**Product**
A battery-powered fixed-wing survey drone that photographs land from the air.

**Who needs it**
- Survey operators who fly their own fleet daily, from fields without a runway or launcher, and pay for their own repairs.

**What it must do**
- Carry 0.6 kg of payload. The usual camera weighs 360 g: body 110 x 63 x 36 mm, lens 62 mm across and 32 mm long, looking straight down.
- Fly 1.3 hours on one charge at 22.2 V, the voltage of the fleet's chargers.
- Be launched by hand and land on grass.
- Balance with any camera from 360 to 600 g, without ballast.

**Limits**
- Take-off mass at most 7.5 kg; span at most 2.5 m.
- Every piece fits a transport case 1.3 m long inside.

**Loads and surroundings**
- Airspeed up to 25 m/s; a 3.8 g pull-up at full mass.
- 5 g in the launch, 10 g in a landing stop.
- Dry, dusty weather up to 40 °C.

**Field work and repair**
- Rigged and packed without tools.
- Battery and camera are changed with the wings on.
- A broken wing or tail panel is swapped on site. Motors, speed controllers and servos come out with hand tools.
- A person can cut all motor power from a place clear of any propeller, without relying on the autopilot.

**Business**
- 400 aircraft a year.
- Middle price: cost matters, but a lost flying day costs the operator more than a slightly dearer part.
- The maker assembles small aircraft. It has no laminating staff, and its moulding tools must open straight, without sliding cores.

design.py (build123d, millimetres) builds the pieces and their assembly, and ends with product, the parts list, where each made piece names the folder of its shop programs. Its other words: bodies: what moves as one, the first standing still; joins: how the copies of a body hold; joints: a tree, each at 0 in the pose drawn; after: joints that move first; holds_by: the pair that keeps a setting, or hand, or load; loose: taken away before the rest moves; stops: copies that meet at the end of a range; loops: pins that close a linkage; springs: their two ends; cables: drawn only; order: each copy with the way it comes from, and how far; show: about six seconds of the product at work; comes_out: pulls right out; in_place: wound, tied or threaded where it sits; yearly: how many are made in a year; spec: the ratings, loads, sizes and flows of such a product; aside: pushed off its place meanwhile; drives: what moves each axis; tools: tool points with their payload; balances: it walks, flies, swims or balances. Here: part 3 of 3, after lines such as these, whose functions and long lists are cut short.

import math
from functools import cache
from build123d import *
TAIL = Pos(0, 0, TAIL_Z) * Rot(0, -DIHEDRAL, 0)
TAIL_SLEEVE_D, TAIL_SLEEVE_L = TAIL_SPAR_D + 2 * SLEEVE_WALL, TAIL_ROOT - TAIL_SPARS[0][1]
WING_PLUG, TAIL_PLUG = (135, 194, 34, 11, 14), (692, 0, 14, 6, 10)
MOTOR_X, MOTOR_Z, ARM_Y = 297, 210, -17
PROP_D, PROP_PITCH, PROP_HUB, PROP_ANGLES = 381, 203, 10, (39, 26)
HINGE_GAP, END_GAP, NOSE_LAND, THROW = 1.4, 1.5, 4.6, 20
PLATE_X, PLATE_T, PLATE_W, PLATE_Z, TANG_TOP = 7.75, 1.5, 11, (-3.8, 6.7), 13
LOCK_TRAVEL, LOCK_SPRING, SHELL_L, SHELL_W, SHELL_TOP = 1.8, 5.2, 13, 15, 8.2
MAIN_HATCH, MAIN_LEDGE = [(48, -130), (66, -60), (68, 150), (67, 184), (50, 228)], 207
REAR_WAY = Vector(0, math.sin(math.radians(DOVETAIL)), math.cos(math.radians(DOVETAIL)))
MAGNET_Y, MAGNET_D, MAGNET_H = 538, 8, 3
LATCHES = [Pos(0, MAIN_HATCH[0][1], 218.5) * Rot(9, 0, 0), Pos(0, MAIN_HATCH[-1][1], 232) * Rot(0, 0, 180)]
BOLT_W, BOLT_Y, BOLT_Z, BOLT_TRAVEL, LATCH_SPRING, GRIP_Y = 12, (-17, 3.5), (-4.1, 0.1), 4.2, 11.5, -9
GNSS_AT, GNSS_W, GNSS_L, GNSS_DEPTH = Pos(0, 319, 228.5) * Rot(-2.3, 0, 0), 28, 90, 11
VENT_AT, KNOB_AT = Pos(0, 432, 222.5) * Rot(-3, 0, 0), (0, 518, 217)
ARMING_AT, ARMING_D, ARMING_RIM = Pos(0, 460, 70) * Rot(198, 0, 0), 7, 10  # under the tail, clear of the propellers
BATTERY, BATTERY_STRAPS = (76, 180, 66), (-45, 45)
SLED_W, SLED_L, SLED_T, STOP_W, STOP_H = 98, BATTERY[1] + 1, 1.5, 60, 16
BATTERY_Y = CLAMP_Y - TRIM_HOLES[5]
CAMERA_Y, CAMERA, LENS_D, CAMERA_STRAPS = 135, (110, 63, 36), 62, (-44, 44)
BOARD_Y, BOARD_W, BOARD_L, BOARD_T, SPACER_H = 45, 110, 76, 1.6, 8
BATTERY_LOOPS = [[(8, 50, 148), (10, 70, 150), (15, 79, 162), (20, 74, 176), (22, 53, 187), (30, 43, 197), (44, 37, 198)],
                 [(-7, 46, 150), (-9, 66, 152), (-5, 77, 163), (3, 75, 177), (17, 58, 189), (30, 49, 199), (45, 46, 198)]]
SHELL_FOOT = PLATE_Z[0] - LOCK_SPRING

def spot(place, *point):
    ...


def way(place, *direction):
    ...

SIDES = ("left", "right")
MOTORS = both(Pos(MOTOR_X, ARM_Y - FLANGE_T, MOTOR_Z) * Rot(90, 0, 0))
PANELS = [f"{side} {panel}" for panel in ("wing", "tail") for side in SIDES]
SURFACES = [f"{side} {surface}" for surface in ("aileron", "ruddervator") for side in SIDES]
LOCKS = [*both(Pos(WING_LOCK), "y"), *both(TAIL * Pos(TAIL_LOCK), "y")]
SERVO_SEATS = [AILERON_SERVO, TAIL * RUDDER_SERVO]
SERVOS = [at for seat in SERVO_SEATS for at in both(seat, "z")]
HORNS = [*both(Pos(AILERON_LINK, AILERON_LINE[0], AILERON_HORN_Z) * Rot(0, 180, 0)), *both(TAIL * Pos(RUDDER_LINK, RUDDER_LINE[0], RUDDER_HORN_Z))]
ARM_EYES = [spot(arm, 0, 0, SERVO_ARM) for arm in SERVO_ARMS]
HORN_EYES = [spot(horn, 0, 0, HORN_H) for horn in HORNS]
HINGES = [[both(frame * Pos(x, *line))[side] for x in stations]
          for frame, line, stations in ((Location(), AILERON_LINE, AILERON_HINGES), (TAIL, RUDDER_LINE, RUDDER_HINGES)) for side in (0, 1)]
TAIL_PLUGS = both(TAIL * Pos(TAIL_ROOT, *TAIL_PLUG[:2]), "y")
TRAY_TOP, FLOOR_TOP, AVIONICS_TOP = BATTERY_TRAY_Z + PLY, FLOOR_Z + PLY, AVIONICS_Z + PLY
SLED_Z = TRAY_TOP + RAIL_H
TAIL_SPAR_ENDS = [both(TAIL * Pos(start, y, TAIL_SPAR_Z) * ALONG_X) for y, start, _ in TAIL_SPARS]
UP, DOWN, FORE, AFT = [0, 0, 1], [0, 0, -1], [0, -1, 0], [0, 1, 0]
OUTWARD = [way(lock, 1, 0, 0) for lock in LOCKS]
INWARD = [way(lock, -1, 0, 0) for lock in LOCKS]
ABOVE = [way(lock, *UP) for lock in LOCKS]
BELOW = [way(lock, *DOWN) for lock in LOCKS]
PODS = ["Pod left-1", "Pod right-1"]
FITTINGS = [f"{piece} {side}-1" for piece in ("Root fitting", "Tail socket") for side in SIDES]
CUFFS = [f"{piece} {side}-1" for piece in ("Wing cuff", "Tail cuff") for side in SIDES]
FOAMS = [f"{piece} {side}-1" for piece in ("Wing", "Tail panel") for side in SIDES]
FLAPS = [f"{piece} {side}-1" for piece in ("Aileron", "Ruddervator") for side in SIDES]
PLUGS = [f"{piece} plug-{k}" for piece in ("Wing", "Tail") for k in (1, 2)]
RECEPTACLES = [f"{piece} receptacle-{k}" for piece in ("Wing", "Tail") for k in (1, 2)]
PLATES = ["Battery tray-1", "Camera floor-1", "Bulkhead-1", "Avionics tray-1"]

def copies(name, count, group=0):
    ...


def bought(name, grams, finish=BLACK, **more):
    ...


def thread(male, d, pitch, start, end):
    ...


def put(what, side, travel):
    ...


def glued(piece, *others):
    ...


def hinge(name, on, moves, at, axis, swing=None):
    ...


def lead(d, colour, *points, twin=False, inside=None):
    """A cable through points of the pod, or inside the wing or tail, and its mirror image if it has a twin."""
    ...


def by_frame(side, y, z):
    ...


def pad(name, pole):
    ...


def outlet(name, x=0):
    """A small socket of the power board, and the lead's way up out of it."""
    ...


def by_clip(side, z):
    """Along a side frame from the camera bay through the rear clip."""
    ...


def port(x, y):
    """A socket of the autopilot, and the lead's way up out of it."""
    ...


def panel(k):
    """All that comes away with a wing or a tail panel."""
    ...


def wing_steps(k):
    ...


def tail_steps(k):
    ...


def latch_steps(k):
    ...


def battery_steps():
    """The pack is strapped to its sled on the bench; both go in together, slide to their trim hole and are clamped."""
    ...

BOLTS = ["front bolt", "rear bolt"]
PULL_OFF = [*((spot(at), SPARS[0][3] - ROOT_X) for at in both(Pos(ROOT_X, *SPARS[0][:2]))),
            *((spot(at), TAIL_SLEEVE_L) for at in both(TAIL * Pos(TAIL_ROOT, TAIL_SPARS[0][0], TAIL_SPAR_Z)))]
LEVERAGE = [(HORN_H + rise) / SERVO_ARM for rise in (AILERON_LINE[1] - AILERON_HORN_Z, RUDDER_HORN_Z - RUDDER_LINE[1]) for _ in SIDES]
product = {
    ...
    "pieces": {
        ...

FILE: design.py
        "Antenna": bought("whip antenna 225 mm, SMA", 22, threads=[thread(False, 6.35, 0.706, [0, 0, 0], [0, 0, 8])]),
        "SMA socket": bought("SMA bulkhead socket", 3, "brass", threads=[thread(True, 6.35, 0.706, [0, 0, -2], [0, 0, 7])]),
        "Arming button": bought("latching two-pole arming push switch 30 V 0.1 A", 2, "red plastic"),
        "Magnet": {"bought": f"MAGNET {MAGNET_D}x{MAGNET_H}"},
        # The three kinds of socket screw go in with medium threadlocker
        "Motor screw": {"bought": "ISO4762 M3x8"},
        "Mount screw": {"bought": "ISO4762 M3x16"},
        "Board screw": {"bought": "ISO4762 M3x6"},
        "Sled bolt": {"bought": "ISO4017 M3x10"},
        "Rail insert": {"bought": "INSERT M3x4"},
        "Cover screw": {"bought": "TAPPING 2.2x9.5"},
        "Lid screw": {"bought": "TAPPING 2.2x6.5"},
        "Clevis nut": {"bought": "ISO4032 M2"},
        "Pin nut": {"bought": "ISO10511 M3"},
        "Board nut": {"bought": "ISO10511 M3"},
        "Standoff": bought("hexagon standoff M3 x 8, male-female", 1.6, "brass", material="brass",
                           threads=[thread(True, 3, 0.5, [0, 0, 0], [0, 0, -8]), thread(False, 3, 0.5, [0, 0, SPACER_H], [0, 0, SPACER_H - 6])]),
        "Propeller nut": {"bought": "ISO7040 M6"},
        "Propeller washer": {"bought": "ISO7089 M6"},
    },
    "bodies": {
        "frame": PODS,
        **{name: panel(k) for k, name in enumerate(PANELS)},
        **{f"{side} rotor": [f"Motor bell-{k + 1}", f"Propeller {side}-1", f"Propeller washer-{k + 1}", f"Propeller nut-{k + 1}"] for k, side in enumerate(SIDES)},
        **{name: [FLAPS[k], f"Horn-{k + 1}", *copies("Hinge flap", 3, k)] for k, name in enumerate(SURFACES)},
        **{f"{name} arm": [f"Servo arm-{k + 1}"] for k, name in enumerate(SURFACES)},
        **{f"{name} rod": [f"Pushrod-{k + 1}", *copies("Clevis", 2, k), *copies("Clevis nut", 2, k)] for k, name in enumerate(SURFACES)},
        **{f"{name} lock": [f"Lock plate-{k + 1}", f"Lock button-{k + 1}"] for k, name in enumerate(PANELS)},
        "main hatch": ["Main hatch-1", *copies("Latch keeper", 2)],
        "rear hatch": ["Rear hatch-1", "Hatch vent-1", "Hatch knob-1", "Magnet-2"],
        **{name: [f"Latch bolt-{k + 1}", f"Latch grip-{k + 1}"] for k, name in enumerate(BOLTS)},
    },
    "joins": [
        *glued(*PODS),
        *(join for piece in (*copies("Latch body", 2), "GNSS cover-1", "GNSS module-1", "Antenna seat-1", "Pitot tube-1", "Arming button-1",
                             *copies("Landing pad", 2), "Magnet-1", "Camera window-1", "Tail joiner-1", "Tail boom-1", "Tail former-1")
          for join in glued(piece, *PODS)),
        *(join for plate in PLATES for join in glued(plate, *copies("Side frame", 2))),
        *glued("Main hatch-1", *copies("Latch keeper", 2)),
        *glued("Rear hatch-1", "Hatch vent-1", "Hatch knob-1", "Magnet-2"),
        *glued("Avionics tray-1", "Autopilot pad-1", "Receiver-1", "Telemetry radio-1"),
        *glued("Autopilot-1", "Autopilot pad-1"), *glued("Camera cradle-1", "Camera floor-1"), *glued("SMA socket-1", "Antenna seat-1"),
        *(["Plug tie-1", piece, "tie"] for piece in ("Main plug-1", "Side frame-1")), *glued("Airspeed sensor-1", "Side frame-2"),
        *glued("Tail boom-1", "Tail joiner-1", "Tail former-1"), *glued("Battery tray-1", *copies("Sled rail", 2)),
        *([clip, f"Side frame-{k % 2 + 1}", "glue"] for k, clip in enumerate(copies("Cable clip", 4))),
        # The straps close by hook and loop
        *([band, f"{load}-1", "tie"] for load in ("Battery", "Camera") for band in copies(f"{load} strap", 2)),
        *([band, "Battery sled-1", "tie"] for band in copies("Battery strap", 2)),
        *(join for k, side in enumerate(SIDES) for join in (
            *glued(PODS[k], f"Side frame-{k + 1}", FITTINGS[k], FITTINGS[k + 2], f"Air scoop-{k + 1}", f"Air outlet {side}-1"),
            *glued(FOAMS[k], f"Spar cover {side}-1", f"Main sleeve-{k + 1}", f"Rear sleeve-{k + 1}", f"Saddle-{k + 1}"),
            *glued(f"Nacelle rib-{k + 1}", f"Saddle-{k + 1}", f"Main sleeve-{k + 1}", f"Rear sleeve-{k + 1}"),
            *glued(f"Saddle-{k + 1}", f"Main sleeve-{k + 1}", f"Stub arm-{k + 1}"),
            [f"Controller tie-{k + 1}", f"Speed controller-{k + 1}", "tie"], [f"Controller tie-{k + 1}", f"Saddle-{k + 1}", "tie"],
            *glued(f"Outer spar-{k + 1}", FOAMS[k], f"Main sleeve-{k + 1}"), *glued(f"Latch grip-{k + 1}", f"Latch bolt-{k + 1}"),
            *glued(CUFFS[k], f"Main sleeve-{k + 1}", f"Rear sleeve-{k + 1}"), *glued(f"Tail sleeve-{k + 1}", FITTINGS[k + 2], "Tail joiner-1"),
            *glued(f"Sled knob-{k + 1}", f"Sled bolt-{k + 1}"), [f"Rail insert-{k + 1}", f"Sled rail-{k + 1}", "press"],
            *glued(f"Tail spar-{k + 1}", FOAMS[k + 2], CUFFS[k + 2]), *glued(f"Tail peg-{k + 1}", FOAMS[k + 2], CUFFS[k + 2]))),
        *(join for k in range(4) for join in (
            *glued(CUFFS[k], FOAMS[k], f"Lock shell-{k + 1}", PLUGS[k]), [RECEPTACLES[k], FITTINGS[k], "snap"],
            *glued(f"Lock cap-{k + 1}", f"Lock shell-{k + 1}"), *glued(f"Lock button-{k + 1}", f"Lock plate-{k + 1}"),
            *glued(f"Servo box-{k + 1}", f"Servo socket-{k + 1}"),
            *glued(FOAMS[k], f"Servo box-{k + 1}", *copies("Hinge leaf", 3, k)), *glued(FLAPS[k], f"Horn-{k + 1}", *copies("Hinge flap", 3, k)))),
    ],
    "joints": [
        *({"name": name, "type": "slide", "on": "frame", "moves": name, "at": at, "axis": OUTWARD[k], "range": [0, pull], "comes_out": True,
           "after": {f"{name} lock": LOCK_TRAVEL}, "holds_by": [f"Lock plate-{k + 1}", f"Lock pin-{k + 1}"]} for k, (name, (at, pull)) in enumerate(zip(PANELS, PULL_OFF))),
        *(hinge(f"{side} propeller", PANELS[k], f"{side} rotor", spot(MOTORS[k]), (FORE, AFT)[k]) for k, side in enumerate(SIDES)),
        *(joint for k, name in enumerate(SURFACES) for joint in (
            hinge(name, PANELS[k], name, spot(HINGES[k][1]), way(HORNS[k], 1, 0, 0), THROW),
            hinge(f"{name} servo", PANELS[k], f"{name} arm", spot(SERVOS[k]), way(HORNS[k], 1, 0, 0)),
            hinge(f"{name} rod", f"{name} arm", f"{name} rod", ARM_EYES[k], way(HORNS[k], 1, 0, 0)))),
        *({"name": f"{name} lock", "type": "slide", "on": name, "moves": f"{name} lock", "at": spot(LOCKS[k], PLATE_X, 0, 0), "axis": BELOW[k], "range": [0, LOCK_TRAVEL]}
          for k, name in enumerate(PANELS)),
        {"name": "main hatch", "type": "slide", "on": "frame", "moves": "main hatch", "at": [0, 60, MAIN_LEDGE], "axis": UP, "range": [0, 60], "loose": True,
         "after": {name: BOLT_TRAVEL for name in BOLTS}},
        {"name": "rear hatch", "type": "slide", "on": "frame", "moves": "rear hatch", "at": KNOB_AT, "axis": list(REAR_WAY), "range": [0, 60], "loose": True,
         "holds_by": copies("Magnet", 2)},
        *({"name": name, "type": "slide", "on": "frame", "moves": name, "at": spot(LATCHES[k], 0, GRIP_Y, sum(BOLT_Z) / 2), "axis": way(LATCHES[k], *FORE), "range": [0, BOLT_TRAVEL]}
          for k, name in enumerate(BOLTS)),
    ],
    "loops": [{"between": [f"{name} rod", name], "at": HORN_EYES[k], "axis": way(HORNS[k], 1, 0, 0)} for k, name in enumerate(SURFACES)],
    "stops": [
        *({"joint": f"{name} lock", "at": at, "between": [f"{piece}-{k + 1}", f"Lock shell-{k + 1}"]}
          for k, name in enumerate(PANELS) for at, piece in ((0, "Lock plate"), (LOCK_TRAVEL, "Lock button"))),
        *({"joint": name, "at": at, "between": [f"{piece}-{k + 1}", f"Latch body-{k + 1}"]}
          for k, name in enumerate(BOLTS) for at, piece in ((0, "Latch grip"), (BOLT_TRAVEL, "Latch bolt"))),
    ],
    "springs": [
        *({"copy": f"Lock spring-{k + 1}", "from": [name, spot(LOCKS[k], PLATE_X, 0, SHELL_FOOT)], "to": [f"{name} lock", spot(LOCKS[k], PLATE_X, 0, PLATE_Z[0])]}
          for k, name in enumerate(PANELS)),
        *({"copy": f"Latch spring-{k + 1}", "from": ["frame", spot(LATCHES[k], 0, BOLT_Y[0] - LATCH_SPRING, sum(BOLT_Z) / 2)], "to": [name, spot(LATCHES[k], 0, BOLT_Y[0], sum(BOLT_Z) / 2)]}
          for k, name in enumerate(BOLTS)),
    ],
    # Motors: 0.032 N m per ampere over 1 A of idle current, 16 A steady; each controller limits its own motor to 28 A.
    #   Standing at full throttle on 24 V, the propeller takes 0.79 N m at 6700 rpm: 26 A, 620 W, 29 N of thrust.
    #   At launch the autopilot holds both motors still until 0.2 s after the push of the throw has ended.
    #   There is no mechanical brake. Before touchdown each controller stops its motor and holds the blades level by the Hall index,
    #   so that a wing tip meets the ground long before a blade.
    # Surfaces: the servo's torque and speed through its arm and horn.
    "drives": [
        *({"joint": f"{side} propeller", "by": [f"Motor stator-{k + 1}", f"Motor bell-{k + 1}"], "rated": 0.48, "peak": 0.86, "speed": 37500, "brake": False} for k, side in enumerate(SIDES)),
        *({"joint": name, "by": [f"Servo case-{k + 1}", f"Servo arm-{k + 1}"], "rated": round(0.15 * ratio, 3), "peak": round(0.3 * ratio, 3), "speed": round(460 / ratio), "brake": False}
          for k, (name, ratio) in enumerate(zip(SURFACES, LEVERAGE))),
    ],
    "tools": [{"on": "Camera floor-1", "at": [0, CAMERA_Y, FLOOR_TOP], "payload_kg": 0.6}],
    "balances": True,  # it flies
    # Supply rails
    #   22.2 V, 58 A at most: battery, main connector (pulled, it cuts everything), 10 AWG, shunt on the power board
    #   22.2 V armed, 56 A: three MOSFETs behind the shunt, which conduct only while the arming button is latched
    #   5 V, 3 A: regulator behind a 2 A fuse; autopilot, and from its ports GNSS, airspeed sensor, receiver, radio and camera
    #   6 V, 3 A, one for each side: regulator behind a 2 A fuse; that side's aileron and ruddervator servo, 0.7 A each when stalled
    # Loads
    #   Motors, 28 A each: armed rail, a 30 A blade fuse in a holder, XT60, 14 AWG, 40 A wing connector, 40 A controller, three phase leads
    #   Hall index of each motor: its controller, by the thin grey lead
    #   Servos: a 1.1 A resettable fuse each on the power board, red twin lead, wing or tail connector; each reads its own potentiometer
    #   Throttle and aileron signals: autopilot, white lead, wing connector, then three cores to the servo and two to the controller
    #   Ruddervator signals: autopilot, orange lead, tail connector
    #   Arming button, reached from behind the wing: one pole cuts the armed rail without the autopilot, the other tells its safety input
    #   Airspeed sensor: total and static pressure from the probe, by a grey hose each
    # In the pod the leads run along the side frames, out of the way of sled and camera. With its plugs drawn and the
    # main plug's tie opened, the power board lifts out through the main hatch.
    "cables": [
        *(cable for pole, (colour, pin, y) in enumerate((("red", 34.5, 123), ("black", 45.5, 147))) for cable in (
            *lead(5, colour, (6 - 14 * pole, BATTERY_Y + BATTERY[1] / 2, 152), *BATTERY_LOOPS[pole], (54, pin, 189), (56, pin, 175)),
            *lead(5, colour, (56, pin, 125), (55.5, pin - 1, 108), Vector(pad("battery", pole)) + (1, 1, 13), pad("battery", pole)),
            *(wire for name, s, over in (("left", 1, [(-18 - 7 * pole, 42 + 3 * pole, 103), (20, 54 + 6 * pole, 103), (48, 63 + 6 * pole, 105)]),
                                         ("right", -1, [(-35 - 8 * pole, 22 - 2 * pole, 105 - 3 * pole), (-46 - 5 * pole, 36, 104 - 4 * pole), (-55, 58 + 3 * pole, 106 - 4 * pole)]))
              for wire in lead(
                3.5, colour, pad(name, pole), Vector(pad(name, pole)) + (0, 0, 20), *over,
                *(by_frame(s, *p) for p in ((69 + 4 * pole, 120), (69 + 4 * pole, 133), (69 + 4 * pole, 147), (73 + 4 * pole, 164), (y - 24, 190 - 5 * pole))),
                (s * 61, y - 5, 192), (s * 72, y, 194), (s * 96, y, 194))),
            *lead(3.5, colour, (124, y, 194), (220, 114 + 8 * pole, 194), (266, 102 + 6 * pole, 194), (284 + 5 * pole, 101 + 5 * pole, 187),
                  (288 + 8 * pole, 96 + 2 * pole, 176), (289 + 9 * pole, 86, 175), twin=True, inside="wing"))),
        *(cable for x in (-5, 0, 5) for cable in lead(2.5, "black", (MOTOR_X + x, 30, 175), (MOTOR_X + x, 0, 175), (MOTOR_X + x, -18, 179), (MOTOR_X + x, -23, 188), twin=True, inside="wing")),
        *lead(1.5, "grey", (MOTOR_X + 9, 30, 175), (MOTOR_X + 8, 0, 176), (MOTOR_X + 8, -18, 181), (MOTOR_X + 8, -23, 189.5), twin=True, inside="wing"),
        *lead(3, "white", *port(10, -16), (30, 238, 160), (52, 214, 172), by_frame(1, 190, 179), by_frame(1, 155, 196), (72, 136, 197), (96, 135, 194), twin=True),
        *lead(2.5, "orange", (124, 137, 194), (176, 134, 197.5), (250, 129, 193), (319, 127, 193.4), (350, 129, 193), (520, 132, 190.5), (552, 132, 191), (561, 132, 191), (564, 134.7, 190), twin=True, inside="wing"),
        *lead(2, "white", (124, 131, 194), (220, 118, 197.5), (270, 109, 198), (290, 110, 192), (302, 102, 177), (305, 86, 175), twin=True, inside="wing"),
        *lead(2.5, "orange", *port(10, 32), (14, 330, 150), (9, 560, 156), (8, 668, 166), (13, 690, 176), (23, 694, 185), spot(TAIL_PLUGS[0], -TAIL_PLUG[4], 2, 0), twin=True),
        *lead(2, "orange", *(spot(TAIL, *p) for p in ((66, 692, 0), (75, 692, -5), (88, 701, -5.5), (119, 728, -6), (126, 733.5, -4), (128, 736.6, 1))), twin=True, inside="tail"),
        *(cable for seat, where in zip(SERVO_SEATS, ("wing", "tail")) for cable in lead(
            1.2, "orange", *(spot(seat, *p) for p in ((-37.8, 11.5, 1), (-36.5, 18, 1), (-32, 19.8, 1), (-28, 17, 1))), twin=True, inside=where)),

        *lead(3, "red", *outlet("autopilot"), (-44, 84, 104), *by_clip(-1, 126.8), (-46, 234, 140), (-20, 231, 151), *port(-10, -32)[::-1]),
        *(cable for side, s in zip(SIDES, (1, -1)) for cable in (
            *lead(2, "red", *outlet(side, -2.5), (s * 47, 80, 101), *(by_frame(s, *p) for p in ((80, 120), (81, 156), (100, 173), (118, 178.5))),
                  (s * 62, 128, 186), (s * 72, 130, 191), (s * 96, 130, 194)),
            *lead(2, "red", *outlet(side, 2.5), (44, 89 - 2 * s, 100 + s), *by_clip(1, 128.5 + 1.5 * s), (48, 270, 135 + 2 * s), (20 + 8 * s, 350, 140),
                  (s * 13, 560, 152), (s * 12, 666, 165), (s * 16, 686, 176), (s * 24, 690, 185), spot(TAIL_PLUGS[s < 0], -TAIL_PLUG[4], -2 * s, 0)))),
        *lead(2, "yellow", *outlet("arming"), (26, 66, 98), (46, 85, 105), *by_clip(1, 133), (48, 246, 137), (36, 282, 131), (24, 311, 124), (16, 322, 112), (16, 350, 98), (0, 430, 93),
              spot(ARMING_AT, -2, 0, -17)),
        *lead(2, "black", *port(-10, 16), spot(GNSS_AT, 0, -32, -40), spot(GNSS_AT, 0, -31, -13), spot(GNSS_AT, 0, -20, -6)),
        *lead(2, "white", *port(7, 16), (2, 300, 148), (0, 322, 128), (0, 335, 120)),
        *lead(2, "black", *port(-7, 0), (-22, 300, 148), (-20, 380, 128), (-12, 409, 121)),
        *lead(2, "red", *port(14, 16), (19, 305, 143), (11, 320, 114), (11, 350, 100), (4, 430, 96), spot(ARMING_AT, 0, 0, -17)),
        *lead(2, "black", *port(10, 0), (2, 240, 150), (0, 205, 135), (0, 185, 100), (0, 166.5, 90)),
        *lead(2, "black", *port(-14, 0), (-32, 258, 150), *(by_frame(-1, *p) for p in ((230, 131), (219, 130), (200, 130), (106, 118))), (-52, 71, 124), (-56, 20, 126), (-56, -18, 126)),
        *lead(2.5, "brown", (-25, 407, 122), (-38, 350, 132), *(by_frame(-1, *p) for p in ((260, 134), (212, 133.2), (106, 126))), (-52, 71, 129),
              (-56, 0, 142), (-54, -90, 164), (-40, -140, 184), (-10, -166, 186), (0, -171, 198)),
        *lead(3, "grey", (0, -194, 186), (-3, -184, 185), (-16, -174, 183), (-42, -160, 181), (-54, -120, 150), (-56, -42, 130)),
        *lead(3, "grey", (-8, -201, 186), (-18, -198, 184), (-40, -180, 181), (-50, -158, 166), (-56, -120, 141), (-56, -42, 122)),
    ],
    "order": [
        {"put": ["Side frame-1"]}, *(put(plate, INWARD[0], 10) for plate in PLATES), put("Side frame-2", OUTWARD[1], 10),
        put(copies("Sled rail", 2), UP, 100), put(copies("Rail insert", 2), UP, 100),
        put(copies("Standoff", 4), UP, 150), put(copies("Board nut", 4), DOWN, 20), put("Power board-1", UP, 150), put(copies("Board screw", 4), UP, 150),
        put(["Autopilot pad-1", "Receiver-1", "Telemetry radio-1", "Camera cradle-1", "Airspeed sensor-1"], UP, 150),
        put(["Main plug-1", "Battery connector-1"], UP, 100), {"put": ["Plug tie-1"], "in_place": "threaded"},
        put("Autopilot-1", UP, 100), put(copies("Cable clip", 4), UP, 100),
        {"group": "antenna seat", "steps": [{"put": ["Antenna seat-1"]}, put("SMA socket-1", DOWN, 25)]},
        {"group": "tail boom", "steps": [{"put": ["Tail boom-1"]}, put("Tail joiner-1", AFT, 30), put("Tail former-1", FORE, 20)]},
        put(PODS[0], OUTWARD[0], 140), put("Pitot tube-1", INWARD[0], 20), put("@antenna seat", INWARD[0], 30), put("@tail boom", INWARD[0], 60),
        put(PODS[1], OUTWARD[1], 140), put("Camera window-1", DOWN, 20),
        put("Air scoop-1", OUTWARD[0], 20), put("Air scoop-2", OUTWARD[1], 20), put(copies("Landing pad", 2), DOWN, 20), put("Arming button-1", way(ARMING_AT, *UP), 25),
        put(["Air outlet left-1", "Air outlet right-1", "Magnet-1"], UP, 30),
        put("GNSS module-1", way(GNSS_AT, *UP), 20), put("GNSS cover-1", way(GNSS_AT, *UP), 20),
        put("Antenna-1", UP, 20), *latch_steps(0), *latch_steps(1),
        put(["Main spar-1", "Rear spar-1"], OUTWARD[0], 580),
        *wing_steps(0), *wing_steps(1), *tail_steps(2), *tail_steps(3),
        # Camera and battery go in and out through the main hatch with the wings on.
        # The camera's straps lie in their slots before the pod is closed, and are only drawn shut here
        put("Camera-1", UP, 220), {"put": copies("Camera strap", 2), "in_place": "threaded"},
        *battery_steps(),
        put(["Propeller left-1", "Propeller right-1"], FORE, 30), put(copies("Propeller washer", 2), FORE, 20), put(copies("Propeller nut", 2), FORE, 20),
        {"group": "rear hatch", "steps": [{"put": ["Rear hatch-1"]}, put(["Hatch vent-1", "Hatch knob-1"], UP, 20), put("Magnet-2", DOWN, 10)]},
        put("@rear hatch", list(REAR_WAY), 40),
        {"group": "main hatch", "steps": [{"put": ["Main hatch-1"]}, put("Latch keeper-1", way(LATCHES[0], *UP), 15), put("Latch keeper-2", UP, 15)]},
        {**put("@main hatch", UP, 40), "aside": {f"{piece}-{k + 1}": way(LATCHES[k], 0, -BOLT_TRAVEL, 0) for k in (0, 1) for piece in ("Latch bolt", "Latch grip")}},
    ],
    "show": [
        {"move": {**{f"{side} propeller": turns * 360 + 90 - angle for side, angle in zip(SIDES, PROP_ANGLES)}, **dict(zip(SURFACES, (THROW * v for v in stick)))},
         "seconds": 1, "steady": True}
        for turns, stick in ((1, (1, -1, 0, 0)), (2, (-1, 1, 0, 0)), (4, (0, 0, 1, 1)), (6, (0, 0, -1, -1)), (9, (0, 0, 1, -1)), (12, (0, 0, -1, 1)), (15, (0, 0, 0, 0)))
    ],
    "spec": {"grams": 6500, "size": [2180, 1198, None], "volts": 22.2, "watts": 250, "run_hours": 1.3,
             # Full thrust, battery and payload in a 3.8 g pull-up, the battery in a 5 g launch and a 10 g landing stop, and each tail panel's lift at 25 m/s
             "loads": [*({"on": mount, "newtons": 32, "way": FORE} for mount in copies("Motor mount", 2)),
                       {"on": "Battery tray-1", "newtons": 73, "way": DOWN, "at": [0, BATTERY_Y, TRAY_TOP]}, {"on": "Camera floor-1", "newtons": 23, "way": DOWN},
                       *({"on": "Battery sled-1", "newtons": force, "way": [0, end, 0], "at": [0, BATTERY_Y + end * SLED_L / 2, SLED_Z + STOP_H / 2]} for force, end in ((96, 1), (190, -1))),
                       *({"on": f"Tail spar-{k + 1}", "newtons": 24, "way": ABOVE[k + 2], "at": spot(at, 0, 0, TAIL_SLEEVE_L + 174)} for k, at in enumerate(TAIL_SPAR_ENDS[0]))]},
}
